We sell a rack-mounted water leak detector whose sensing rope lies on the floor some way off. We need a plain lead-in cable between the two, with a removable terminator that closes the line when no rope is fitted.

1. Volume is 10,000 a year. This is a low-cost accessory. Both connectors must be our own designs, so that supply doesn't hang on one connector catalogue.
2. Cable length is 2 m, ±50 mm. It must bend to a 25 mm radius. Each conductor is at most 0.2 ohm at 20 °C. The whole product weighs at most 40 g.
3. The detector has a two-pole pluggable header: 0.8 mm square pins at 3.5 mm pitch. Its opening takes a nose 7.0 mm wide, 4.6 mm high and 7 mm long, flat along one long side and with two scallops of 1.7 mm radius along the other. The pins stand 2.0 mm in from the flat side, one opposite each scallop.
4. At the header there is room for a plug 9 mm wide and 12.5 mm high, and 45 mm in front for plug and cable bend.
5. Wires at the detector end can be remade on site with a small screwdriver (blade 0.4 x 2.5 mm). Nothing may drop out.
6. The far end takes either terminator or rope, one way round only, without tools, and releases under 20 N of finger pressure. The rope's ends will be made to suit your connector.
7. With the terminator on, this end passes through a 20 mm round hole and is at most 80 mm long.
8. A 20 N pull must neither part the cable from a connector nor open the far joint.
9. Either connector pushes together with less than 40 N.
10. Rating is 50 V and 1 A. The detector tests at 5 V and expects 20 kilohm at the line's end.
11. Service is indoors, 0 to 60 °C. The cable may lie in water without causing an alarm; connectors are kept clear of standing water. Connector plastics are UL 94 V-0.

---

**What the line asks for**

In service this cable carries almost nothing: 5 V across 20 kilohm is 0.25 mA. The hard cases are mechanical: a 20 N tug, a driver leaning on a tiny terminal, and a joint parted by finger and thumb.

I settle the cable first. Two metres of 0.22 mm² copper has 0.0175 × 2 / 0.22 = 0.16 ohm, inside the 0.2 allowed; 0.14 mm² would give 0.25. At 1 A the density is 4.5 A/mm². A smooth PVC sheath of 2.6 mm holds two such cores, and at eight diameters it bends to 21 mm. A stouter 4 mm cable would need 32 mm, and scaled by area from my 20 g it would weigh about 47 g. It loses twice. The sheath has no exposed conductor, so water on it changes nothing.

**The detector plug: clamping a thin wire in a 3.5 mm pitch**

The header fixes the nose. Behind it I have to hold a wire that someone can remake on site. A push-in spring would save two screws and two cages, but a wire remade on site may have no ferrule, and a bare strand bundle only 0.6 mm thick tends to buckle before it opens a spring. A screw bearing straight on the wire would grind the strands as it turns. I choose a rising cage. The screw's tip stands on a flat current bar, the cage climbs the thread, and its floor lifts the ferrule against the bar. The force closes in metal.

At 0.2 N m an M2 screw gives about 0.2 / (0.2 × 0.002) = 500 N. The cage's side walls are its weakest section: 2 × 0.325 × 3.8 = 2.47 mm², so 202 MPa in direct tension. Corner bending adds to that, so the torque needs a test. The cage drops 0.9 mm below its clamped position, which opens 1.8 mm under the bar.

The driver's push must not bend the contact far. A slotted shelf in the housing sits 0.05 mm under the screw head, so the bar gives by no more than that before the shelf takes the push. The 2.9 mm head can't leave through the 2.6 mm driver hole, so the screw is captive.

Each contact is one strip of 0.3 mm phosphor bronze: bar, C-shaped clip and two leaves. The free gap is 0.39 mm, so a 0.8 mm pin moves each leaf by 0.2 mm. I estimate 1.9 N a leaf, still to be measured.

Wires leave straight back, and the screws stand across them. The plug projects 8.6 mm from the header and its shrink sleeve 7.5 mm more; with the bend and half the cable this makes 38 mm.

Two chambers side by side leave 0.6 mm of plastic between the cages and 0.45 mm between the screw heads. The chambers must open to the rear for moulding and for loading, so a separate cover closes them. Its two legs snap into the floor and also stop the opened cages. Two lugs on a springy strap catch in the roof.

**The far joint: held by something other than its contacts**

The cable is the live side, so it gets recessed sockets. The terminator gets the pins, inside a shroud. Friction alone won't hold: four leaves at an estimated 1.5 N with friction of 0.3 give 1.8 N against a 20 N tug. A threaded ring would hold, but it needs turning beside a rope and costs threaded tooling on both halves. I use two latch arms on the narrow edges, moulded with the terminator's housing.

Each hook catches 0.5 mm behind a ledge. At 20 N the bearing is 20 / (2 × 3.4 × 0.5) = 5.9 MPa. Treated as a straight beam, the 1.6 mm arm strains by 1.5 × 1.6 × 0.5 / 10.25² = 1.1% on release. A rib under the arm meets the shroud at about 1 mm of hook travel, so a hard squeeze stops at 2.3% by the same sum. The chosen grade's strain limit has still to be set against that. I expect 4.5 to 8 N to release, to be tested.

A key on one broad side makes the joint one way. Turned over, the key's square end meets the shroud after the nose has entered 0.6 mm; the pins start 1.0 mm inside.

The cable's pull should not reach the crimps. An overmoulded grip would need another tool and a press step, so I take adhesive-lined shrink tube. It covers 12.5 mm of the housing and fills two notches there, and it grips 14.7 mm of sheath. That is 20 / (π × 2.6 × 14.7) = 0.17 MPa. The same tube seals the cable entry and the windows where the sockets' lances catch.

In the terminator, a 20 kilohm 0204 resistor lies behind the pins, soldered through a hatch. At 50 V it dissipates 0.125 W against its 0.25 W rating. A shrink sleeve would cover it but give fingers nothing stiff to pull, so a moulded cap is bonded over it.

**Making it at 10,000 a year**

Five plastic pieces are injection moulded in PA6 V0. The plug housing is drawn along its nose, with slides for the screw holes, detents and windows. Its cover needs no slide. The socket housing, terminator housing and cap are parted flat, with slides for their cavities; this lets the arms and windows form in the mould halves.

The contacts and sockets come from progressive dies, with inside bend radii of twice the strip. The pins are blanked from 0.64 mm brass, so the sockets wipe on rolled faces. All three are tinned over nickel. The cages are sawn from brass bar, drilled, broached and tapped. The screws are cold headed, thread rolled and hardened. Cable, ferrules, sleeve, shrink tube and resistor are bought.

**Assembly**

Boot and sleeve go on the cable first. The sockets are crimped on and pushed together into their housing until the lances catch, and the boot is shrunk over them. A non-stick dummy in the latch channels keeps adhesive out.

In the plug, the contacts go in from behind, then each cage with its screw over its bar, then the cover. The ferrules are crimped, inserted and clamped, and the sleeve is shrunk.

The pins are pressed into the terminator by their shoulders, the resistor is soldered, and the cap is pushed over epoxy until its window catches a nub. The terminator is mated last and the loop measured.

**Check against the brief**

1. Cost: not costed. Five moulds and three stamping tools are a lot for 10,000 a year; that comes with owning both connectors. The piece price with tooling must be worked out and put to the buyer before release.
2. Cable: length is set at cutting, 2 m, and measured there. Bend is met by the eight-diameter rule at 21 mm, resistance at 0.16 ohm, and mass at about 25 g (20 g cable, 5 g ends).
3. Header: the bare nose fits, 7.0 x 4.6 mm and 6.9 mm long. Two detents stand 0.3 mm proud of it to grip the header's wall, which makes 4.9 mm in an opening for 4.6 mm. This is open: unless the buyer's header has recesses for them, the detents must be cut down. Their fit is to be tested.
4. Room at the detector: met, 7.8 x 11.1 mm and 38 mm in front.
5. Rewiring: met, with captive screws and cages; the 0.4 x 2.5 mm blade enters a 2.6 mm hole and a 0.45 mm slot.
6. Far joint: one way and tool-free, met. Release force to be tested.
7. Hole and length: met. The arms span 16.6 mm and are 5.1 mm thick, a diagonal of 17.4 mm; the length is 72.2 mm.
8. Pull of 20 N: to be tested at both ends. The plug has no grip on the sheath, so there the cores and ferrules take the pull. I left the grip out to keep the plug short and rewirable, but the point isn't settled: if the clamps don't hold 20 N, the cover needs a sheath grip.
9. Mating force: to be tested.
10. Rating: the resistor suits 50 V, and the thinnest plastic between poles is 0.44 mm, between the sockets. The pins' shoulders stand 0.84 mm apart on open plastic; creepage there is still to be checked for 50 V. Heating at 1 A is to be tested.
11. Environment: the closed sheath meets the point on water, and the moulded pieces are specified as V-0. That rating depends on thickness, so the grade chosen must be listed for walls of 0.44 mm. The flame rating of the bought shrink tube and sleeve is to be confirmed. Heat on the hot-melt bond and epoxy on polyamide are to be tested. Neither the mating face nor the green plug is sealed, so this design depends on both staying clear of standing water.

design.py (build123d, millimetres) builds the pieces and their assembly, and ends with product, the parts list, where each made piece names the folder of its shop programs. Its other words: bodies: what moves as one, the first standing still; joins: how the copies of a body hold; joints: a tree, each at 0 in the pose drawn; after: joints that move first; holds_by: the pair that keeps a setting, or hand, or load; lifted: off the floor for this move; flexible: thin and springy; stops: copies that meet at the end of a range; couples: gears, screws, belts and cables; cables: drawn only; order: each copy with the way it comes from, and how far; show: about six seconds of the product at work; set: formed after fitting; comes_out: pulls right out; bends: pressed aside as the other moves; part_of: the larger machine; limbs: a latch, tab or flap that bends as part of its piece; yearly: how many are made in a year; spec: the ratings, loads, sizes and flows of such a product; lead: screwed in along its way; tools: tool points with their payload.

FILE: design.py
"""Lead-in cable of a water leak detector: screw plug, 2 m of cable, latching socket and terminator."""
from math import cos, radians, sin

from build123d import *


DRAFT, PLAY, SNAP_PLAY = 0.5, 0.05, 0.2

# Cable, 2 x 0.22 mm2, coiled in a bundle that twists once in six turns
CABLE_D = 2.6
CORE_D, STRANDS_D, CORE_OFFSET, CORE_END = 0.9, 0.6, 0.5, 0.5
COIL_R, COIL_OVAL, COIL_FROM, COIL_TO, COIL_STEP, STRANDS = 54, 0.98, 15, 5 * 360 + 165, 30, 6
BUNDLE_R, BUNDLE_H, BUNDLE_SWELL, BUNDLE_START = 3.8, 5.5, 1.4, -8
PLUG_LEAD = [((44.5, -51, 4), (0.5, 0.87, 0)), ((55.5, -20, 5), (0.2, 1, 0))]
WHITE_LEAD = ((-60, -9, 4.5), (-0.05, -1, 0.1))
SLEEVE_L, SLEEVE_WALL, SLEEVE_MOUTH, PLUG_STRIP = 7.5, 0.35, 4.6, 4.5

# Green plug for a 3.5 mm pluggable terminal header with 0.8 mm square pins: x to the nose, y to the screws
PLUG_PITCH, PLUG_L, PLUG_H, PLUG_W = 3.5, 15.5, 11.1, 7.8
SHOULDER_X, SHOULDER_Y, HEEL_X, TOWER_R = 8.6, 9.2, 7.9, 3.1
SLOPE_Y, SLOPE_X, PLUG_WALL = 6.4, 1.3, 0.7
NOSE_Y, NOSE_W, NOSE_FLAT, SCALLOP_Y, SCALLOP_R, GROOVE_Y, NICK = 3.9, 7, 6.6, 6.8, 1.7, 7.6, 0.5
DETENT_X, DETENT_L, DETENT_W, DETENT_H = 13, 2.2, 1.2, 0.3
PIN_Y, ENTRY_D, FUNNEL_D, FUNNEL_L = 5.9, 1.4, 2.2, 0.9
SCREW_X, ACCESS_D, ACCESS_MOUTH = 4.9, 2.6, 2.7  # for a 0.4 x 2.5 blade to ISO 2380
LUG_X, LUG_L, LUG_W, LUG_H = 2.1, 0.6, 1.3, 0.3
COVER_X, ENTRY_H, ENTRY_W, WIRE_TAPER, BAR_TAIL, BAR_SEAT_H = 2.9, 1.8, 1.5, 4, 1.2, 0.8
STRAP_T, STRAP_SLOT, STRAP_LUG_W, LUG_R = 0.6, 1, 0.8, 1
LEG_W, LEG_T, LEG_TIP, LEG_HOOK, LEG_CATCH = 2.6, 0.7, 0.5, 6.2, 0.35
SEAT_ROOM, HEAD_ROOM, CAGE_ROOM, SHANK_ROOM, SHELF_T = 6.6, 3.05, 2.9, 2.25, 0.55
CLIP_ROOM, CLIP_W, LEAF_ROOM = 2.6, 2.2, 2
CAGE_L, CAGE_W, CAGE_FLOOR, CAGE_ROOF, OPENING_W, OPENING_H = 3.8, 2.7, 1.4, 1.8, 2.05, 2.15
THREAD_D, THREAD_PITCH, SCREW_L, HEAD_D, HEAD_H, HEAD_R, SLOT_W, SLOT_H, POINT = 2, 0.4, 4.3, 2.9, 0.9, 0.1, 0.45, 0.5, 0.25  # M2 for 0.2 N m
FERRULE, FERRULE_L = 0.9, 5  # DIN 46228-1 0.25 x 5 crimped square

# Two-leaf contacts: strip, bend radius, outside size across the leaves, channel from and to, leaf, free gap, flare
PLUG_FORK = dict(t=0.3, r=0.6, w=2.4, start=5.6, root=7.9, leaf=3.8, gap=0.3, flare=0.8)
SOCKET_FORK = dict(t=0.25, r=0.5, w=2, start=9, root=12.5, leaf=2.6, gap=0.28, flare=0.6)
BAR_W, BAR_JOG, LEAF_W, SOCKET_L, SOCKET_H, FLARE_ANGLE = 1.9, 0.4, 1.2, 16, 1.65, 30
CRIMPS = [(0, 1.2, 1.5, 0.8), (1.8, 1.8, 0.85, 0.24)]  # on insulation and strands: from, length, inside width and height
SEAM, RIM_H, LANCE_L, LANCE_W, LANCE_RISE = 0.04, 0.8, 5, 0.65, 0.5

# White connector for 0.64 mm square posts at 2.54 mm: x to the tip from the boot's mouth, z across the poles
PITCH, POST, POST_OFFSET = 2.54, 0.64, 0.3
BOOT_L, BOOT_T, BOOT_H, BOOT_R, TAIL_D, TAIL_L, TAIL_BLEND = 13.2, 7.2, 11.6, 1.2, 5.6, 25.5, 2
BODY_L, BODY_T, BODY_H, BODY_R = 12.5, 5.7, 10.4, 0.6
SHEATH_X, POCKET_X, POCKET_T, POCKET_H, NOTCH_X, NOTCH_L, NOTCH_H = -24, -9, 4.4, 7.6, -11, 1.6, 0.6
SNOUT_L, SNOUT_T, SNOUT_H, FRONT_WALL, KEY_L, KEY_W, KEY_H = 8, 3.5, 5.7, 0.7, 7.4, 1.4, 0.8
CAVITY_T, CAVITY_H, CAVITY_MOUTH, POST_HOLE, POST_FUNNEL = 2.4, 2.1, 0.6, 1.2, 1.5
LEDGE_X, LEDGE_Z, HOOK_WINDOW, CHANNEL_L, CHANNEL_T, LEAD_IN = -1.5, 4.55, 2.1, 4.3, 3.8, 0.3
COLLAR_X, COLLAR_T, COLLAR_H, CAP_X = 2.5, 6.6, 7.1, 11
ARCH_X, ARCH_Z, ARCH_R, ARM_T, ARM_ROOT, STEP_X, STEP_T = 8.2, 8.3, 4.1, 1.6, (8.6, 6.3), 0.3, 1.5
RIB_X, RIB_T, RIB_GAP = 2.8, 1, 0.55
TONGUE_X, TONGUE_T, TONGUE_TIP, TONGUE_W, HOOK_X, HOOK_L, CATCH, LATCH_ANGLE = -3.4, 0.85, 0.55, 3.4, -1.65, 0.5, 0.5, 4.6
SPIGOT_X, SPIGOT_T, SPIGOT_H, SPIGOT_WALL, SEAT_X, NUB_H = 24.5, 5.1, 10.4, 0.7, 11.8, 0.4
HATCH_X, HATCH_L, HATCH_H, STUB_L, STUB_T, STUB_H = 14, 9.5, 7, 0.6, 3.2, 1.2
CAP_T, CAP_H, CAP_R, WEDGE_X, TIP_X, TIP_T = 6.8, 12.4, 0.9, 25.5, 33.5, 1.2
HOLLOW_H, HOLLOW_R, WINDOW_X, WINDOW_Z, WINDOW_L, WINDOW_H = 9.5, 2.2, 19, -1.5, 2.2, 2
POST_X, POST_POINT, COIN, SHANK_W, STOP_W, STOP_L, TAG_L = 3.5, 0.5, 0.15, 0.8, 1.7, 1, 3.7
SEAT_W, INTERFERENCE, BARB_L = 0.85, 0.3, 1.2  # the barbs are pressed into their seat
RESISTOR_X, RESISTOR_D, RESISTOR_L, LEAD_D, LEAD_L = 14.5, 1.9, 3.6, 0.5, 2.6  # size 0204

BAR_X, BAR_Y = COVER_X - BAR_TAIL + PLAY, PIN_Y - PLUG_FORK["w"] / 2
WIRE_Y, CLIP_EDGE = BAR_Y - FERRULE / 2, PLUG_FORK["r"] + PLUG_FORK["t"] - CLIP_W / 2
CAGE_Y, CAGE_H = BAR_Y - FERRULE - CAGE_FLOOR, CAGE_FLOOR + OPENING_H + CAGE_ROOF
HEAD_Y = BAR_Y + PLUG_FORK["t"] + SCREW_L
CHAMBER_X, CHAMBER_Y, SHELF_Y, ROOF_Y = SCREW_X + CAGE_L / 2 + 2 * PLAY, PLUG_WALL + PLAY, HEAD_Y - PLAY, HEAD_Y + HEAD_H + 3 * PLAY
CAGE_TRAVEL = CAGE_Y - CHAMBER_Y - PLAY - LEG_T
SOCKET_X = SNOUT_L - FRONT_WALL - PLAY - SOCKET_L
LANCE_X = SOCKET_X + SOCKET_FORK["start"] - LANCE_L
PLUG_POLES, POLES = (PLUG_PITCH / 2, -PLUG_PITCH / 2), (PITCH / 2, -PITCH / 2)
POSTS = [z + POST_OFFSET for z in POLES]

PLUG = Pos(26.8, -66.6, PLUG_W / 2) * Rot(Z=224)
WHITE = Pos(-39.6, -56.5, 8.55) * Rot(Z=-62.5) * Rot(Y=-3) * Rot(X=-7)


def point(place, *xyz):
    return (place * Pos(*xyz)).position


def way(place, *xyz):
    return point(place, *xyz) - place.position


def duct(x0, x1, centres, w, h, taper=DRAFT, r=0):
    """Rectangles w x h about each (y, z) at x0, drawn to x1 and narrowing by the taper."""
    with BuildSketch() as mouths:
        with Locations(*centres):
            Rectangle(w, h)
        if r:
            fillet(mouths.vertices(), r)
    return [Solid.extrude_taper(Plane.YZ.offset(x0) * face, (x1 - x0, 0, 0), taper) for face in mouths.faces()]


def strip(corners, t, r):
    """Section of a strip t thick whose middle follows the corners, bent with the inside radius r."""
    with BuildSketch() as section:
        with BuildLine():
            FilletPolyline(*corners, radius=r + t / 2)
        trace(line_width=t)
    return section.sketch


def rear_profile():
    """What the slope takes off the back of the green plug."""
    return [(0, SLOPE_Y), (SLOPE_X, PLUG_H - PLUG_WALL), (SLOPE_X, PLUG_H), (0, PLUG_H)]


def plug_chambers():
    """Seat of the cover; rooms for cage and screw head, with the slotted shelf between them that takes the driver's push; stepped contact cavities."""
    clip, cage_top, jog = BAR_X + PLUG_FORK["root"] + 2 * PLAY, SHELF_Y - SHELF_T, (CLIP_W + SNAP_PLAY - LEAF_ROOM) / 2 - PLAY
    return [*duct(0, COVER_X, [(PLUG_H / 2, 0)], PLUG_H - 2 * PLUG_WALL, SEAT_ROOM),
            *duct(COVER_X, CHAMBER_X, [((CHAMBER_Y + cage_top) / 2, z) for z in PLUG_POLES], cage_top - CHAMBER_Y, CAGE_ROOM),
            *duct(COVER_X, SCREW_X + SHANK_ROOM / 2, [(SHELF_Y, z) for z in PLUG_POLES], 2 * HEAD_H, SHANK_ROOM),
            *duct(COVER_X, SCREW_X + HEAD_ROOM / 2, [((SHELF_Y + ROOF_Y) / 2, z) for z in PLUG_POLES], ROOF_Y - SHELF_Y, HEAD_ROOM),
            *duct(CHAMBER_X, clip, [(PIN_Y, z) for z in PLUG_POLES], CLIP_ROOM, CLIP_W + SNAP_PLAY),
            *duct(clip, PLUG_L - FUNNEL_L, [(PIN_Y, z - jog) for z in PLUG_POLES], CLIP_ROOM - PLAY, LEAF_ROOM)]


def make_plug_housing():
    with BuildPart() as part:
        with BuildSketch(Plane.YZ):
            Rectangle(PLUG_H, PLUG_W, align=(Align.MIN, Align.CENTER))
        extrude(amount=SHOULDER_X, taper=DRAFT)
        with BuildSketch():
            Polygon(*rear_profile(), align=None)
            with Locations((HEEL_X, 0)):
                Rectangle(PLUG_L, NOSE_Y, align=Align.MIN)
        extrude(amount=PLUG_W, both=True, mode=Mode.SUBTRACT)
        with BuildSketch(Plane.XZ.offset(-SHOULDER_Y)):  # rounded towers over the screws
            with Locations((SCREW_X, 0)):
                Rectangle(PLUG_L, 2 * PLUG_W, align=(Align.MIN, Align.CENTER))
            with Locations(*[(SCREW_X, z) for z in PLUG_POLES]):
                Circle(TOWER_R, mode=Mode.SUBTRACT)
        extrude(amount=-PLUG_H, mode=Mode.SUBTRACT)
        # Nose: flat below and scalloped above, which keys it to the header
        add(duct(SHOULDER_X, PLUG_L, [((NOSE_Y + NOSE_FLAT) / 2, 0)], NOSE_FLAT - NOSE_Y, NOSE_W))
        add(duct(SHOULDER_X, PLUG_L, [(SCALLOP_Y, 0)], 2 * (GROOVE_Y - SCALLOP_Y), PLUG_PITCH))
        with BuildSketch(Plane.YZ.offset(SHOULDER_X)):
            with Locations(*[(SCALLOP_Y, z) for z in PLUG_POLES]):
                Circle(SCALLOP_R)
        extrude(amount=PLUG_L - SHOULDER_X, taper=DRAFT)
        with BuildSketch(*[Plane.XY.offset(z) for z in PLUG_POLES]):
            with Locations((DETENT_X + DETENT_L / 2, SCALLOP_Y + SCALLOP_R)):
                Trapezoid(DETENT_L, 2 * DETENT_H, 35)
        extrude(amount=DETENT_W / 2, both=True)
        with Locations((PLUG_L, PIN_Y, 0)):  # a nick parts the poles
            Box(2 * NICK, PLUG_H, NICK, mode=Mode.SUBTRACT)
        add(plug_chambers(), mode=Mode.SUBTRACT)
        with Locations(*[Location((PLUG_L - FUNNEL_L / 2, PIN_Y, z), (0, 90, 0)) for z in PLUG_POLES]):
            Cone(ENTRY_D / 2, FUNNEL_D / 2, FUNNEL_L, mode=Mode.SUBTRACT)
        with Locations(*[Location((SCREW_X, PLUG_H - HEAD_H / 2, z), (-90, 0, 0)) for z in PLUG_POLES]):  # narrower than the heads, which stay captive
            Cone(ACCESS_D / 2, ACCESS_MOUTH / 2, HEAD_H, mode=Mode.SUBTRACT)
        with Locations(*[(x - SNAP_PLAY, y, z) for x, y in ((LUG_X, PLUG_H), (LEG_HOOK, 0)) for z in PLUG_POLES]):
            Box(LUG_L + SNAP_PLAY + PLAY, 2 * PLUG_WALL + 4 * PLAY, LUG_W + 4 * PLAY, align=(Align.MIN, Align.CENTER, Align.CENTER), mode=Mode.SUBTRACT)
    return part.part


def wire_entries():
    return duct(COVER_X, 0, [(BAR_Y - PLAY - ENTRY_H / 2, z) for z in PLUG_POLES], ENTRY_H, ENTRY_W, -WIRE_TAPER)


def make_plug_cover():
    low, high, edge = PLUG_WALL + 2 * PLAY, PLUG_H - PLUG_WALL - PLAY, SEAT_ROOM / 2 - PLAY
    with BuildPart() as part:
        with BuildSketch():
            Polygon((0, low), (COVER_X, low), (COVER_X, high), (SLOPE_X, high), (0, SLOPE_Y), align=None)
        extrude(amount=edge, both=True)
        with BuildSketch(*[Plane.XY.offset(z) for z in PLUG_POLES]):  # snap legs, on which the open cages stop
            Polygon((COVER_X, low), (LEG_HOOK + LUG_L, low), (LEG_HOOK + LUG_L, low + LEG_TIP), (COVER_X, low + LEG_T), align=None)
        extrude(amount=LEG_W / 2, both=True)
        with BuildSketch(*[Plane.XY.offset(z) for z in PLUG_POLES]):  # hooks below
            Polygon((LEG_HOOK, low), (LEG_HOOK, low - PLAY - LEG_CATCH), (LEG_HOOK + LUG_L, low), align=None)
        extrude(amount=LUG_W / 2, both=True)
        with BuildSketch(*[Plane.XY.offset(side * (PLUG_PITCH - LUG_W + STRAP_LUG_W) / 2) for side in (1, -1)]):  # lugs above, at the inner ends of their windows
            with BuildLine():
                lug = Polyline((LUG_X + LUG_L, high), (LUG_X, high), (LUG_X, high + PLAY + LUG_H))
                RadiusArc(lug @ 1, lug @ 0, LUG_R)
            make_face()
        extrude(amount=STRAP_LUG_W / 2, both=True)
        # A slot leaves the lugs on a strap, which gives way as they pass under the housing's roof
        add(duct(0, COVER_X, [(high - STRAP_T - STRAP_SLOT / 2, 0)], STRAP_SLOT, 2 * (edge - STRAP_T), 0, STRAP_T / 2), mode=Mode.SUBTRACT)
        add(wire_entries(), mode=Mode.SUBTRACT)
        with Locations(*[(COVER_X, BAR_Y - 2 * PLAY, z) for z in PLUG_POLES]):  # seats that carry the bars' tails and keep them from turning
            Box(BAR_TAIL, BAR_SEAT_H, BAR_W + 2 * PLAY, align=(Align.MAX, Align.MIN, Align.CENTER), mode=Mode.SUBTRACT)
    return part.part


def leaf_line(t, w, root, leaf, gap, flare, **_):
    """Middle line of a contact leaf as it stands free: from the channel's wall, in to the gap, out to the flare."""
    wall, waist = (w - t) / 2, (gap + t) / 2
    return [(root - t, wall), (root + t, wall), (root + leaf, waist), (root + leaf + flare * cos(radians(FLARE_ANGLE)), waist + flare * sin(radians(FLARE_ANGLE)))]


def floor_width(t, r, w, **_):
    return w - 2 * (r + t)


def contact_outline():
    """The current bar, which steps aside for the bend of the clip, and a leaf, which comes back onto the pin's axis."""
    start, neck, waist = PLUG_FORK["start"], PLUG_FORK["root"] + PLUG_FORK["t"], PLUG_FORK["root"] + PLUG_FORK["leaf"]
    edges = [(0, -BAR_W / 2, BAR_W / 2), (start - BAR_JOG, -BAR_W / 2, BAR_W / 2), (start, CLIP_EDGE, CLIP_W / 2), (neck, CLIP_EDGE, CLIP_W / 2),
             (waist, -LEAF_W / 2, LEAF_W / 2), (waist + 2 * PLUG_FORK["flare"], -LEAF_W / 2, LEAF_W / 2)]
    return [(x, low) for x, low, _ in edges] + [(x, high) for x, _, high in edges[::-1]]


def clip_line():
    """Middle line of the C that joins the lower leaf to the upper."""
    t, w, half = PLUG_FORK["t"], PLUG_FORK["w"], CLIP_W / 2
    return [(half, t / 2), (t / 2 - half, t / 2), (t / 2 - half, w - t / 2), (half, w - t / 2)]


def make_plug_contact():
    t, r, w = PLUG_FORK["t"], PLUG_FORK["r"], PLUG_FORK["w"]
    with BuildPart() as part:
        with BuildSketch(Plane.XZ):
            with Locations((0, w / 2)):
                add(strip(leaf_line(**PLUG_FORK), t, r))
            mirror(about=Plane.XZ.offset(-w / 2))
            Rectangle(PLUG_FORK["root"], t, align=Align.MIN)
        extrude(amount=CLIP_W, both=True)
        with BuildSketch():
            Polygon(*contact_outline(), align=None)
        extrude(amount=w, mode=Mode.INTERSECT)
        with BuildSketch(Plane.YZ.offset(PLUG_FORK["start"])):
            add(strip(clip_line(), t, r))
        extrude(amount=PLUG_FORK["root"] - PLUG_FORK["start"])
    return part.part


def make_cage():
    with BuildPart() as part:
        Box(CAGE_L, CAGE_W, CAGE_H, align=(Align.CENTER, Align.CENTER, Align.MIN))
        with Locations((0, 0, CAGE_FLOOR + OPENING_H / 2)):  # wider than the screw, which runs free to the floor
            Box(CAGE_L, OPENING_W, OPENING_H, mode=Mode.SUBTRACT)
        with Locations((0, 0, CAGE_H)):
            Hole(THREAD_D / 2, CAGE_ROOF + OPENING_H / 2)
    return part.part


def make_clamp_screw():
    with BuildPart() as part:
        Cylinder(HEAD_D / 2, HEAD_H, align=(Align.CENTER, Align.CENTER, Align.MIN))
        fillet(part.edges().sort_by(Axis.Z)[-1], HEAD_R)
        Cylinder(THREAD_D / 2, SCREW_L, align=(Align.CENTER, Align.CENTER, Align.MAX))
        chamfer(part.edges().sort_by(Axis.Z)[0], POINT)
        with Locations((0, 0, HEAD_H)):
            Box(HEAD_D, SLOT_W, 2 * SLOT_H, mode=Mode.SUBTRACT)
    return part.part


def channel(x0, x1, h):
    """A length of the socket's U, h high."""
    t, y = SOCKET_FORK["t"], (SOCKET_FORK["w"] - SOCKET_FORK["t"]) / 2
    with BuildPart() as part:
        with BuildSketch(Plane.YZ.offset(x0)):
            add(strip([(-y, h), (-y, t / 2), (y, t / 2), (y, h)], t, SOCKET_FORK["r"]))
        extrude(amount=x1 - x0)
    return part.part


def crimp_section(w, h):
    """Two wings closed round a bore w x h."""
    t = SOCKET_FORK["t"]
    with BuildSketch() as section:
        with Locations((0, t + h / 2)):
            SlotOverall(w + 2 * t, h + 2 * t)
            SlotOverall(w, h, mode=Mode.SUBTRACT)
            Rectangle(SEAM, h + t, align=(Align.CENTER, Align.MIN), mode=Mode.SUBTRACT)
    return section.sketch


def lance_line(t, w, start, **_):
    """Middle line of a lance: back from the channel's wall, and sprung outward."""
    wall = (w - t) / 2
    return [(start + t, wall), (start - t, wall), (start - LANCE_L, wall + LANCE_RISE)]


def make_socket(wings=None):
    """As crimped; with the heights of its open wings, as it leaves the die."""
    t, r = SOCKET_FORK["t"], SOCKET_FORK["r"]
    with BuildPart() as part:
        with BuildSketch(Plane.XY.offset(r + t)):
            add(strip(leaf_line(**SOCKET_FORK), t, r))
        extrude(amount=SOCKET_H - r - t)
        with BuildSketch(Plane.XY.offset(SOCKET_H)):
            add(strip(lance_line(**SOCKET_FORK), t, r))
        extrude(amount=-LANCE_W)
        mirror(about=Plane.XZ)
        add([channel(0, SOCKET_FORK["start"], RIM_H), channel(SOCKET_FORK["start"], SOCKET_FORK["root"], SOCKET_H)])
        Box(SOCKET_L, floor_width(**SOCKET_FORK), t, align=(Align.MIN, Align.CENTER, Align.MIN))  # the floor's tip is the front stop
        for k, (x, length, w, h) in enumerate(CRIMPS):
            if wings:
                add(channel(x, x + length, wings[k]))
            else:
                add(channel(x, x + length, SOCKET_H), mode=Mode.SUBTRACT)
                with BuildSketch(Plane.YZ.offset(x)):
                    add(crimp_section(w, h))
                extrude(amount=length)
    return part.part


def make_core_end():  # the stripped end of a core as the crimps squeeze it
    (_, grip, _, high), (x, length, w, h) = CRIMPS
    with BuildPart() as part:
        with BuildSketch(Plane.YZ.offset(-CORE_END)):
            with Locations((0, SOCKET_FORK["t"] + high / 2)):
                SlotOverall(CORE_D + 2 * PLAY, high)
        extrude(amount=CORE_END + (grip + x) / 2)
        with BuildSketch(Plane.YZ):
            with Locations((0, SOCKET_FORK["t"] + h / 2)):
                SlotOverall(w, h)
        extrude(amount=x + length + CORE_END)
    return part.part


def make_sheath_end():  # the length of sheath that the boot is bonded to
    with BuildPart() as part:
        with BuildSketch(Plane.YZ.offset(SHEATH_X)):
            Circle(CABLE_D / 2)
            Circle(CORE_OFFSET + CORE_D / 2, mode=Mode.SUBTRACT)
        extrude(amount=-BOOT_L - TAIL_L - SHEATH_X)
    return part.part


def socket_cavities():
    """Pocket where the cores part, and a cavity for each socket, with a funnel for its leaves and lances."""
    with BuildPart() as funnels:
        with BuildSketch(*[Plane.XY.offset(z) for z in POLES]):
            Polygon((POCKET_X, -CAVITY_T / 2 - CAVITY_MOUTH), (POCKET_X + 3 * CAVITY_MOUTH, 0), (POCKET_X, CAVITY_T / 2 + CAVITY_MOUTH), align=None)
        extrude(amount=CAVITY_H / 2, both=True)
    return [*duct(-BODY_L, POCKET_X, [(0, 0)], POCKET_T, POCKET_H, r=BODY_R), *funnels.solids(),
            *duct(POCKET_X, SNOUT_L - FRONT_WALL, [(0, z) for z in POLES], CAVITY_T, CAVITY_H)]


def latch_channels():
    """A channel for each latch tongue, and the lead-in at its mouth."""
    h = LEDGE_Z - SNOUT_H / 2
    return [*duct(0, -CHANNEL_L, [(0, side * (LEDGE_Z - h / 2)) for side in (1, -1)], CHANNEL_T, h),
            *duct(0, -LEAD_IN - PLAY, [(0, side * (LEDGE_Z + LEAD_IN - h / 2)) for side in (1, -1)], CHANNEL_T + 2 * LEAD_IN, h, 45)]

def notches():
    """Two notches across the socket housing, which the boot's lining fills."""
    return duct(NOTCH_X, NOTCH_X + NOTCH_L, [(0, side * (BODY_H - NOTCH_H) / 2) for side in (1, -1)], BODY_T, NOTCH_H, 0)


def make_socket_housing():
    with BuildPart() as part:
        with BuildSketch(Plane.YZ):
            RectangleRounded(BODY_T, BODY_H, BODY_R)
        extrude(amount=-BODY_L)
        add(duct(0, SNOUT_L, [(0, 0)], SNOUT_T, SNOUT_H))
        chamfer(part.faces().sort_by(Axis.X)[-1].edges(), LEAD_IN)
        with Locations((0, SNOUT_T / 2, 0)):  # the key's square end meets the mouth of a shroud that is turned over
            Box(KEY_L, 2 * KEY_H, KEY_W, align=(Align.MIN, Align.CENTER, Align.CENTER))
        with BuildSketch(Plane.XZ):  # latch ledges
            with Locations((LEDGE_X, LEDGE_Z - PLAY)):
                Rectangle(HOOK_WINDOW, BODY_H, align=(Align.MAX, Align.MIN))
            mirror(about=Plane.XZ)
        extrude(amount=BODY_T, both=True, mode=Mode.SUBTRACT)
        add([*notches(), *socket_cavities(), *latch_channels()], mode=Mode.SUBTRACT)
        with Locations(*[Location((SNOUT_L - FRONT_WALL / 2, 0, z), (0, 90, 0)) for z in POSTS]):
            Cone(POST_HOLE / 2, POST_FUNNEL / 2, FRONT_WALL, mode=Mode.SUBTRACT)
        with Locations(*[(-FRONT_WALL, 0, z + CAVITY_H / 2) for z in POLES]):  # lance windows, which the boot seals all round
            Box(3 * PLAY - FRONT_WALL - LANCE_X, BODY_T, 2 * LANCE_W, align=(Align.MAX, Align.CENTER, Align.MAX), mode=Mode.SUBTRACT)
    return part.part


def make_boot():  # as shrunk, with its lining bonded to housing, cores and sheath
    with BuildPart() as part:
        with BuildSketch(Plane.YZ):
            RectangleRounded(BOOT_T, BOOT_H, BOOT_R)
        extrude(amount=-BOOT_L - TAIL_L)
        with BuildSketch() as outline:  # the round tail flares into the block
            Polygon((0, 0), (0, BOOT_H), (TAIL_BLEND - BOOT_L, BOOT_H), (-BOOT_L - TAIL_BLEND / 2, TAIL_D / 2), (-BOOT_L - TAIL_L, TAIL_D / 2), (-BOOT_L - TAIL_L, 0), align=None)
            fillet(outline.vertices().group_by(Axis.X)[1], TAIL_BLEND)
            fillet(outline.vertices().group_by(Axis.X)[0].sort_by(Axis.Y)[-1], 0.5)
        revolve(axis=Axis.X, mode=Mode.INTERSECT)
        with BuildSketch(Plane.YZ):
            RectangleRounded(BODY_T, BODY_H, BODY_R)
        extrude(amount=-BODY_L, mode=Mode.SUBTRACT)
        with BuildSketch(Plane.YZ):
            Circle(CABLE_D / 2)
        extrude(amount=-BOOT_L - TAIL_L, mode=Mode.SUBTRACT)
        add(notches())
    return part.part


def resistor_pocket():
    return duct(SPIGOT_X, SEAT_X, [(0, 0)], SPIGOT_T - 2 * SPIGOT_WALL, SPIGOT_H - 2 * SPIGOT_WALL, r=BODY_R)


def make_terminator_housing():
    crown, tongue = ARCH_Z - ARM_T / 2, LEDGE_Z - 2 * PLAY
    with BuildPart() as part:
        with BuildSketch(Plane.XZ) as side:  # shroud with an arched latch arm on each edge
            add(strip([(STEP_X, crown), (ARCH_X, crown), (CAP_X - ARM_T / 2, COLLAR_H / 2)], ARM_T, ARCH_R))
            Polygon((COLLAR_X, 0), (CAP_X, 0), (CAP_X, COLLAR_H / 2 + ARM_T / 2), (CAP_X - ARM_T / 2, COLLAR_H / 2 + ARM_T / 2), (CAP_X - ARM_T / 2, COLLAR_H / 2), (COLLAR_X, COLLAR_H / 2), align=None)
            fillet(side.vertices().sort_by_distance((CAP_X - ARM_T, COLLAR_H / 2))[0], ARM_T / 4)
            with Locations((RIB_X, COLLAR_H / 2 + RIB_GAP)):  # a rib meets the shroud just past the release, before the arm can take a set
                Rectangle(RIB_T, crown - COLLAR_H / 2 - RIB_GAP, align=Align.MIN)
            mirror(about=Plane.XZ)
        extrude(amount=SPIGOT_T / 2, both=True)
        with BuildSketch(Plane.XZ):  # step, tongue and hook
            Polygon((STEP_X, crown), (STEP_X, tongue), (HOOK_X, tongue), (HOOK_X, LEDGE_Z + CATCH), (HOOK_X - HOOK_L, LEDGE_Z + CATCH), (TONGUE_X, tongue - PLAY),
                    (TONGUE_X, tongue - TONGUE_TIP), (STEP_X, tongue - TONGUE_T), (STEP_X + STEP_T, tongue - TONGUE_T), (STEP_X + STEP_T, crown), align=None)
            mirror(about=Plane.XZ)
        extrude(amount=TONGUE_W / 2, both=True)
        with BuildSketch(Plane.YZ.offset(CAP_X)):  # spigot with a closed collar, on which the cap is bonded, and its nub
            RectangleRounded(SPIGOT_T, SPIGOT_H, BODY_R)
        extrude(amount=SPIGOT_X - CAP_X)
        with BuildSketch(Plane.XY.offset(WINDOW_Z)):
            nub = WINDOW_X - WINDOW_L / 2 + SNAP_PLAY
            Polygon((nub, -SPIGOT_T / 2), (nub, -SPIGOT_T / 2 - NUB_H), (WINDOW_X, -SPIGOT_T / 2), align=None)
        extrude(amount=WINDOW_H / 2 - 2 * PLAY, both=True)
        # Shroud, keyway, the resistor's pocket, the hatch through which it is laid in and soldered, and the pin seats
        add([*duct(COLLAR_X, SNOUT_L, [(0, 0)], SNOUT_T + 3 * PLAY, SNOUT_H + 3 * PLAY), *resistor_pocket()], mode=Mode.SUBTRACT)
        with Locations((COLLAR_X, 0, 0)):
            Box(SNOUT_L - COLLAR_X, SPIGOT_T, KEY_W + 2 * SNAP_PLAY, align=(Align.MIN, Align.MIN, Align.CENTER), mode=Mode.SUBTRACT)
        with Locations((HATCH_X, 0, 0)):
            Box(HATCH_L, SPIGOT_T, HATCH_H, align=(Align.MIN, Align.MIN, Align.CENTER), mode=Mode.SUBTRACT)
        with GridLocations(0, SPIGOT_T, 1, 2), Locations(((SNOUT_L + SEAT_X) / 2, 0)):
            Box(SEAT_X - SNOUT_L - 2 * SPIGOT_WALL, SPIGOT_T - POST - 2 * SPIGOT_WALL, SNOUT_H, mode=Mode.SUBTRACT)
        with Locations(*[(SNOUT_L, 0, z) for z in POSTS]):
            Box(SEAT_X - SNOUT_L, POST, SEAT_W, align=(Align.MIN, Align.CENTER, Align.CENTER), mode=Mode.SUBTRACT)
    return part.part


def pin_outline():
    """Point, post, two barbs, the shoulder that is pressed home, and solder tag."""
    root, crest = SHANK_W / 2, (SEAT_W + INTERFERENCE) / 2
    barb = [(-BARB_L / 2, root), (0, crest), (BARB_L / 3, crest), (BARB_L / 3, root)]
    barbs = [(SEAT_X - k * BARB_L + x, y) for k in (2, 1) for x, y in barb]
    half = [(POST_X, POST / 2 - COIN), (POST_X + POST_POINT, POST / 2), (SNOUT_L, POST / 2), *barbs, (SEAT_X, root), (SEAT_X, STOP_W / 2),
            (SEAT_X + STOP_L, STOP_W / 2), (SEAT_X + STOP_L, root), (SEAT_X + STOP_L + TAG_L, root)]
    return [(x, -y) for x, y in half] + half[::-1]


def make_pin():
    with BuildPart() as part:
        with BuildSketch():
            Polygon(*pin_outline(), align=None)
        extrude(amount=POST / 2, both=True)
        with BuildSketch(Plane.XZ):  # the rolled faces, on which the leaves wipe, are coined to a point
            Polygon((POST_X, POST / 2 - COIN), (POST_X + POST_POINT, POST / 2), (POST_X, POST / 2), align=None)
            mirror(about=Plane.XZ)
        extrude(amount=POST, both=True, mode=Mode.SUBTRACT)
    return part.part


def cap_pocket():
    """Room for the spigot, the adhesive round it and the stub of its gate, and the gap between the cheeks."""
    with BuildPart() as part:
        with BuildSketch(Plane.YZ.offset(SPIGOT_X + PLAY)):
            RectangleRounded(SPIGOT_T + 2 * PLAY, SPIGOT_H + 2 * PLAY, BODY_R)
        extrude(amount=CAP_X - SPIGOT_X - PLAY, taper=-DRAFT)
        add(duct(SPIGOT_X + PLAY, SPIGOT_X + STUB_L, [(0, (SPIGOT_H - STUB_H) / 2 + PLAY)], STUB_T, STUB_H))
        add(duct(CAP_X, COLLAR_X, [(0, 0)], part.part.bounding_box().size.Y, 2 * CAP_H, -DRAFT))
    return part.part


def make_end_cap():
    with BuildPart() as part:
        with BuildSketch(Plane.YZ.offset(CAP_X)):
            RectangleRounded(CAP_T, CAP_H, CAP_R)
        extrude(amount=TIP_X - CAP_X)
        with BuildSketch():
            Polygon((WEDGE_X, CAP_T / 2), (TIP_X, TIP_T / 2), (TIP_X, CAP_T / 2), align=None)
            mirror(about=Plane.XZ)
        extrude(amount=CAP_H, both=True, mode=Mode.SUBTRACT)
        with BuildPart(mode=Mode.SUBTRACT) as hollows:
            with Locations(*[(WEDGE_X, side * (TIP_T / 2 + CAP_T / 2 + 2 * PLAY), 0) for side in (1, -1)]):
                Box(2 * (TIP_X - WEDGE_X), CAP_T, HOLLOW_H, align=(Align.MIN, Align.CENTER, Align.CENTER))
            fillet(hollows.edges(), HOLLOW_R)
        with BuildSketch(Plane.XZ) as cheek:  # cheeks that close the keyway and the room under the latch arms
            Polygon((COLLAR_X, -CAP_H / 2), (ARCH_X, -CAP_H / 2), (CAP_X, CAP_R - CAP_H / 2), (CAP_X, CAP_H / 2 - CAP_R), (ARCH_X, CAP_H / 2), (COLLAR_X, CAP_H / 2), align=None)
            fillet(cheek.vertices().group_by(Axis.X)[1], ARCH_R)
        extrude(amount=COLLAR_T / 2, both=True)
        add(cap_pocket(), mode=Mode.SUBTRACT)
        with Locations((WINDOW_X, 0, WINDOW_Z)):  # catches on the nub, over the spigot's closed wall
            Box(WINDOW_L, CAP_T, WINDOW_H, align=(Align.CENTER, Align.MAX, Align.CENTER), mode=Mode.SUBTRACT)
    return part.part


def wire(path, d):
    return Solid.sweep(Plane(path @ 0, z_dir=path % 0) * Face(Wire.make_circle(d / 2)), path)


def make_resistor():  # one lead bent back beside the body
    turn = LEAD_L + RESISTOR_L + LEAD_D
    with BuildPart() as part:
        with BuildLine(Plane.XZ) as leads:
            Line((0, PITCH / 2), (turn, PITCH / 2))
            ThreePointArc((turn, PITCH / 2), (turn + PITCH / 2, 0), (turn, -PITCH / 2))
            Line((turn, -PITCH / 2), (0, -PITCH / 2))
        add(wire(leads.wire(), LEAD_D))
        with Locations((LEAD_L + RESISTOR_L / 2, 0, PITCH / 2)):
            Cylinder(RESISTOR_D / 2, RESISTOR_L, rotation=(0, 90, 0))
    return part.part


def make_ferrule():
    with BuildPart() as part:
        with BuildSketch(Plane.YZ):
            RectangleRounded(FERRULE, FERRULE, 0.15)
            Circle(STRANDS_D / 2, mode=Mode.SUBTRACT)
        extrude(amount=-FERRULE_L)
    return part.part


def make_sleeve():  # as shrunk over the sheath's end and the parting cores
    with BuildPart() as part:
        for wall, mode in ((SLEEVE_WALL, Mode.ADD), (0, Mode.SUBTRACT)):
            with BuildSketch(Plane.YZ.offset(-PLUG_STRIP)):
                Circle(CABLE_D / 2 + wall)
            with BuildSketch(Plane.YZ.offset(-SLEEVE_WALL)):
                Ellipse(CABLE_D / 2 + wall, SLEEVE_MOUTH / 2 + wall)
            loft(mode=mode)
        with BuildSketch(Plane.YZ.offset(-PLUG_STRIP)):
            Circle(CABLE_D / 2 + SLEEVE_WALL)
            Circle(CABLE_D / 2, mode=Mode.SUBTRACT)
        extrude(amount=PLUG_STRIP - SLEEVE_L)
    return part.part


def coil_point(angle):
    """Middle of the cable at that angle round the coil; the bundle stands taller at the back."""
    turn, twist = radians(angle), radians(BUNDLE_START + angle / STRANDS)
    r, half = COIL_R + BUNDLE_R * cos(twist), BUNDLE_H + BUNDLE_SWELL * sin(turn)
    return Vector(r * cos(turn), r * COIL_OVAL * sin(turn), CABLE_D / 2 + half * (1 + sin(twist)))


def sheath_route():
    """Points and directions from the green plug, round the coil, into the white connector."""
    return [*[(point(PLUG, x, WIRE_Y, 0), way(PLUG, -1, 0, 0)) for x in (-PLUG_STRIP, -SLEEVE_L)],
            *[(Vector(at), Vector(along)) for at, along in PLUG_LEAD],
            *[(coil_point(a), (coil_point(a + 1) - coil_point(a - 1)).normalized()) for a in range(COIL_FROM, COIL_TO + 1, COIL_STEP)],
            tuple(map(Vector, WHITE_LEAD)),
            *[(point(WHITE, x, 0, 0), way(WHITE, 1, 0, 0)) for x in (-BOOT_L - TAIL_L, SHEATH_X)]]


def core_route(side):
    """One core: from its ferrule, through the sheath, to its crimped end."""
    return [*[(point(PLUG, x, WIRE_Y, side * PLUG_PITCH / 2), way(PLUG, -1, 0, 0)) for x in (CHAMBER_X - FERRULE_L, COVER_X / 2)],
            *[(at + (0, 0, side * CORE_OFFSET), along) for at, along in sheath_route()],
            (point(WHITE, -BOOT_L, 0, side * CORE_OFFSET), way(WHITE, 1, 0, 0)),
            (point(WHITE, SOCKET_X - CORE_END, 0, (side * PITCH - SOCKET_H + CORE_D) / 2 + SOCKET_FORK["t"]), way(WHITE, 1, 0, 0))]


if __name__ == "__main__":
    contact, cage, screw, ferrule = make_plug_contact(), make_cage(), make_clamp_screw(), make_ferrule()
    socket, core_end, pin = make_socket(), make_core_end(), make_pin()
    assembly = Compound(children=[
        PLUG * Pos(0, WIRE_Y, 0) * make_sleeve(),  # Shrink sleeve-1
        PLUG * make_plug_housing(),  # Plug housing-1
        PLUG * make_plug_cover(),  # Plug cover-1
        *[PLUG * Pos(BAR_X, BAR_Y, z) * Rot(X=-90) * contact for z in PLUG_POLES],  # Plug contact
        *[PLUG * Pos(SCREW_X, CAGE_Y, z) * Rot(X=-90) * cage for z in PLUG_POLES],  # Cage
        *[PLUG * Pos(SCREW_X, HEAD_Y, z) * Rot(X=-90) * screw for z in PLUG_POLES],  # Clamp screw
        *[PLUG * Pos(CHAMBER_X - PLAY, WIRE_Y, z) * ferrule for z in PLUG_POLES],  # Ferrule
        WHITE * make_boot(),  # Boot-1
        WHITE * make_socket_housing(),  # Socket housing-1
        *[WHITE * Pos(SOCKET_X, 0, z - SOCKET_H / 2) * socket for z in POLES],  # Socket
        *[WHITE * Pos(SOCKET_X, 0, z - SOCKET_H / 2) * core_end for z in POLES],  # Core end
        WHITE * make_sheath_end(),  # Sheath end-1
        WHITE * make_terminator_housing(),  # Terminator housing-1
        *[WHITE * Pos(0, 0, z) * Rot(X=90) * pin for z in POSTS],  # Pin
        WHITE * Pos(RESISTOR_X, (POST + LEAD_D) / 2, POST_OFFSET) * make_resistor(),  # Resistor-1
        WHITE * make_end_cap(),  # End cap-1
    ])

GREEN, IVORY = "#3fa047 plastic", "#f4f4f4 plastic"
AXIS, ENTRY, SCREW_AXIS = way(WHITE, 1, 0, 0), way(PLUG, -1, 0, 0), way(PLUG, 0, 1, 0)
OPEN = 360 * CAGE_TRAVEL / THREAD_PITCH
SQUEEZED = {"upper latch": LATCH_ANGLE, "lower latch": LATCH_ANGLE}
product = {
    "name": "Leak detector lead-in cable with terminator",
    "yearly": 10000,
    "pieces": {
        "Core end": {"bought": "stripped core of signal cable 2 x 0.22 mm2, 2 m, 50 V 1 A", "material": "copper", "finish": "copper"},  # part of the cable and insulated under the rear crimp
        "Sheath end": {"bought": "end of the sheath of that signal cable", "material": "PVC", "finish": IVORY},  # part of the cable
        "Shrink sleeve": {"bought": "heat-shrink sleeve 4.8/2.4 x 7", "material": "polyolefin", "finish": IVORY, "flexible": True},
        "Ferrule": {"bought": "wire ferrule DIN 46228-1 0.25 x 5", "material": "copper", "finish": "tin"},
        "Resistor": {"bought": "metal film resistor 0204 20 kohm 0.25 W", "finish": "#4f86b8 paint", "grams": 0.1},
        "Plug housing": {"folder": "plug_housing", "material": "PA6 V0", "finish": GREEN},
        "Plug cover": {"folder": "plug_cover", "material": "PA6 V0", "finish": GREEN},
        "Plug contact": {"folder": "plug_contact", "material": "phosphor bronze", "finish": "tin"},
        "Cage": {"folder": "cage", "material": "brass C360", "finish": "nickel", "threads": [{"male": False, "d": THREAD_D, "pitch": THREAD_PITCH, "from": [0, 0, CAGE_H], "to": [0, 0, CAGE_H - CAGE_ROOF]}]},
        "Clamp screw": {"folder": "clamp_screw", "material": "bolt steel 23MnB4", "finish": "tin", "threads": [{"male": True, "d": THREAD_D, "pitch": THREAD_PITCH, "from": [0, 0, -SCREW_L], "to": [0, 0, -THREAD_PITCH]}]},
        "Boot": {"bought": "adhesive-lined heat-shrink tube 12/2.4 x 39", "material": "polyolefin", "finish": IVORY, "flexible": True},
        "Socket housing": {"folder": "socket_housing", "material": "PA6 V0", "finish": IVORY},
        "Socket": {"folder": "socket", "material": "phosphor bronze", "finish": "tin", "flexible": True, "set": True},
        "Terminator housing": {"folder": "terminator_housing", "material": "PA6 V0", "finish": IVORY},
        "Pin": {"folder": "pin", "material": "brass C260", "finish": "tin"},
        "End cap": {"folder": "end_cap", "material": "PA6 V0", "finish": IVORY},
    },
    "bodies": {
        "lead": ["Plug housing-1", "Socket housing-1"],  # only the limp cable joins the two ends
        "terminator": ["Terminator housing-1", "Pin-1", "Pin-2", "Resistor-1", "End cap-1"],
        **{f"screw {n}": [f"Clamp screw-{n}"] for n in (1, 2)},
        **{f"cage {n}": [f"Cage-{n}"] for n in (1, 2)},
    },
    "joins": [
        ["Plug cover-1", "Plug housing-1", "snap"],
        ["Boot-1", "Socket housing-1", "glue"], ["Boot-1", "Sheath end-1", "glue"],  # by the tube's hot-melt lining
        ["End cap-1", "Terminator housing-1", "glue"], ["End cap-1", "Terminator housing-1", "snap"],  # epoxy all round the spigot seals the resistor in
        *[join for n in (1, 2) for join in ([f"Socket-{n}", f"Core end-{n}", "crimp"], [f"Socket-{n}", "Socket housing-1", "snap"],
                                           [f"Pin-{n}", "Terminator housing-1", "press"], ["Resistor-1", f"Pin-{n}", "solder"])],
    ],
    "cables": [{"d": d, "finish": finish, "through": [["lead", at, along] for at, along in route]}
               for d, finish, route in ((CABLE_D, IVORY, sheath_route()), (CORE_D, "red plastic", core_route(1)), (CORE_D, "blue plastic", core_route(-1)))],
    "joints": [
        {"name": "unplug", "type": "slide", "on": "lead", "moves": "terminator", "at": WHITE.position, "axis": AXIS, "range": [0, 12], "comes_out": True, "lifted": True, "after": SQUEEZED, "holds_by": ["upper latch", "Socket housing-1"]},
        # The ferrules end the clamps' travel at 0; empty, they close 0.9 further
        *[{"name": f"screw {n}", "type": "hinge", "on": "lead", "moves": f"screw {n}", "at": point(PLUG, SCREW_X, HEAD_Y, z), "axis": SCREW_AXIS, "range": [0, OPEN]} for n, z in enumerate(PLUG_POLES, 1)],
        *[{"name": f"cage {n}", "type": "slide", "on": "lead", "moves": f"cage {n}", "at": point(PLUG, SCREW_X, CAGE_Y, z), "axis": SCREW_AXIS, "range": [-CAGE_TRAVEL, 0]} for n, z in enumerate(PLUG_POLES, 1)],
    ],
    "couples": [{"follows": f"cage {n}", "drive": f"screw {n}", "ratio": -THREAD_PITCH / 360, "between": [f"Cage-{n}", f"Clamp screw-{n}"]} for n in (1, 2)],
    "stops": [{"joint": "unplug", "at": 0, "between": ["Terminator housing-1", "Socket housing-1"]},
              *[{"joint": f"cage {n}", "at": at, "between": [f"Cage-{n}", other]} for n in (1, 2) for at, other in ((0, f"Ferrule-{n}"), (-CAGE_TRAVEL, "Plug cover-1"))]],
    "limbs": [{"name": name, "of": "Terminator housing-1", "box": [[TONGUE_X - 1, -SPIGOT_T, low], [ARM_ROOT[0], SPIGOT_T, low + ARCH_Z]],
               "at": point(WHITE, ARM_ROOT[0], 0, side * ARM_ROOT[1]), "axis": way(WHITE, 0, -side, 0), "range": [0, LATCH_ANGLE]}
              for name, side, low in (("upper latch", 1, COLLAR_H / 2 + PLAY), ("lower latch", -1, -COLLAR_H / 2 - PLAY - ARCH_Z))],
    "bends": [[f"Socket-{n}", f"Pin-{n}"] for n in (1, 2)],

    "order": [  # boot and sleeve are threaded on the cable first
        {"put": ["Socket housing-1"]},
        {"group": "cable end", "steps": [{"put": ["Sheath end-1", "Core end-1", "Core end-2"]}, {"put": ["Socket-1", "Socket-2"], "from": way(WHITE, 0, 0, -1), "travel": 3}]},
        {"put": ["@cable end"], "from": -AXIS, "travel": 21},
        {"put": ["Boot-1"], "from": -AXIS, "travel": 40},
        {"group": "plug", "steps": [
            {"put": ["Plug housing-1"]},
            {"put": ["Plug contact-1", "Plug contact-2"], "from": ENTRY, "travel": 16},
            *[step for n in (1, 2) for step in (
                {"group": f"clamp {n}", "steps": [{"put": [f"Cage-{n}"]}, {"put": [f"Clamp screw-{n}"], "from": SCREW_AXIS, "travel": 5}]},
                {"put": [f"@clamp {n}"], "from": ENTRY, "travel": 9})],
            {"put": ["Plug cover-1"], "from": ENTRY, "travel": 4}]},
        {"put": ["@plug"], "from": [0, 0, 1], "travel": 10},
        {"put": ["Ferrule-1", "Ferrule-2"], "from": ENTRY, "travel": 9},  # into open clamps, which are then tightened
        {"put": ["Shrink sleeve-1"], "from": ENTRY, "travel": 9},
        {"group": "terminator", "steps": [
            {"put": ["Terminator housing-1"]},
            {"put": ["Pin-1", "Pin-2"], "from": AXIS, "travel": 22},
            {"put": ["Resistor-1"], "from": way(WHITE, 0, 1, 0), "travel": 4},
            {"put": ["End cap-1"], "from": AXIS, "travel": 14}]},
        {"put": ["@terminator"], "from": AXIS, "travel": 12},
    ],
    "show": [{"move": SQUEEZED, "seconds": 0.6}, {"move": {"unplug": 12}, "seconds": 1.2}, {"move": {"unplug": 0}, "seconds": 1.2},
             {"move": {"upper latch": 0, "lower latch": 0}, "seconds": 0.4},
             {"move": {"screw 1": OPEN, "screw 2": OPEN}, "seconds": 1.3}, {"move": {"screw 1": 0, "screw 2": 0}, "seconds": 1.3}],
    "part_of": "water leak detector",
    "spec": {"volts": 50, "watts": 0.001,  # the rated voltage, and the heat at the 5 V of use
             "grams": 5,  # the two ends; the cable adds 20 g
             "mates": [["Plug housing-1", "3.5 mm pluggable terminal header, 2 poles"]],
             "swap": {"pull": AXIS, "grip": "End cap-1", "release": "upper latch", "tools": False},  # both latches are squeezed
             "amps": {"Plug contact-1": 1, "Socket-1": 1, "Pin-1": 1},
             "loads": [{"on": "Terminator housing-1", "newtons": 22, "way": AXIS, "at": point(WHITE, CAP_X, 0, 0)},
                       {"on": "End cap-1", "newtons": 22, "way": AXIS, "at": point(WHITE, WEDGE_X, 0, 0)},
                       {"on": "Sheath end-1", "newtons": 22, "way": -AXIS, "at": point(WHITE, -BOOT_L - TAIL_L, 0, 0)},
                       {"on": "Plug cover-1", "newtons": 22, "way": ENTRY, "at": point(PLUG, COVER_X, PIN_Y, 0)}]},
}
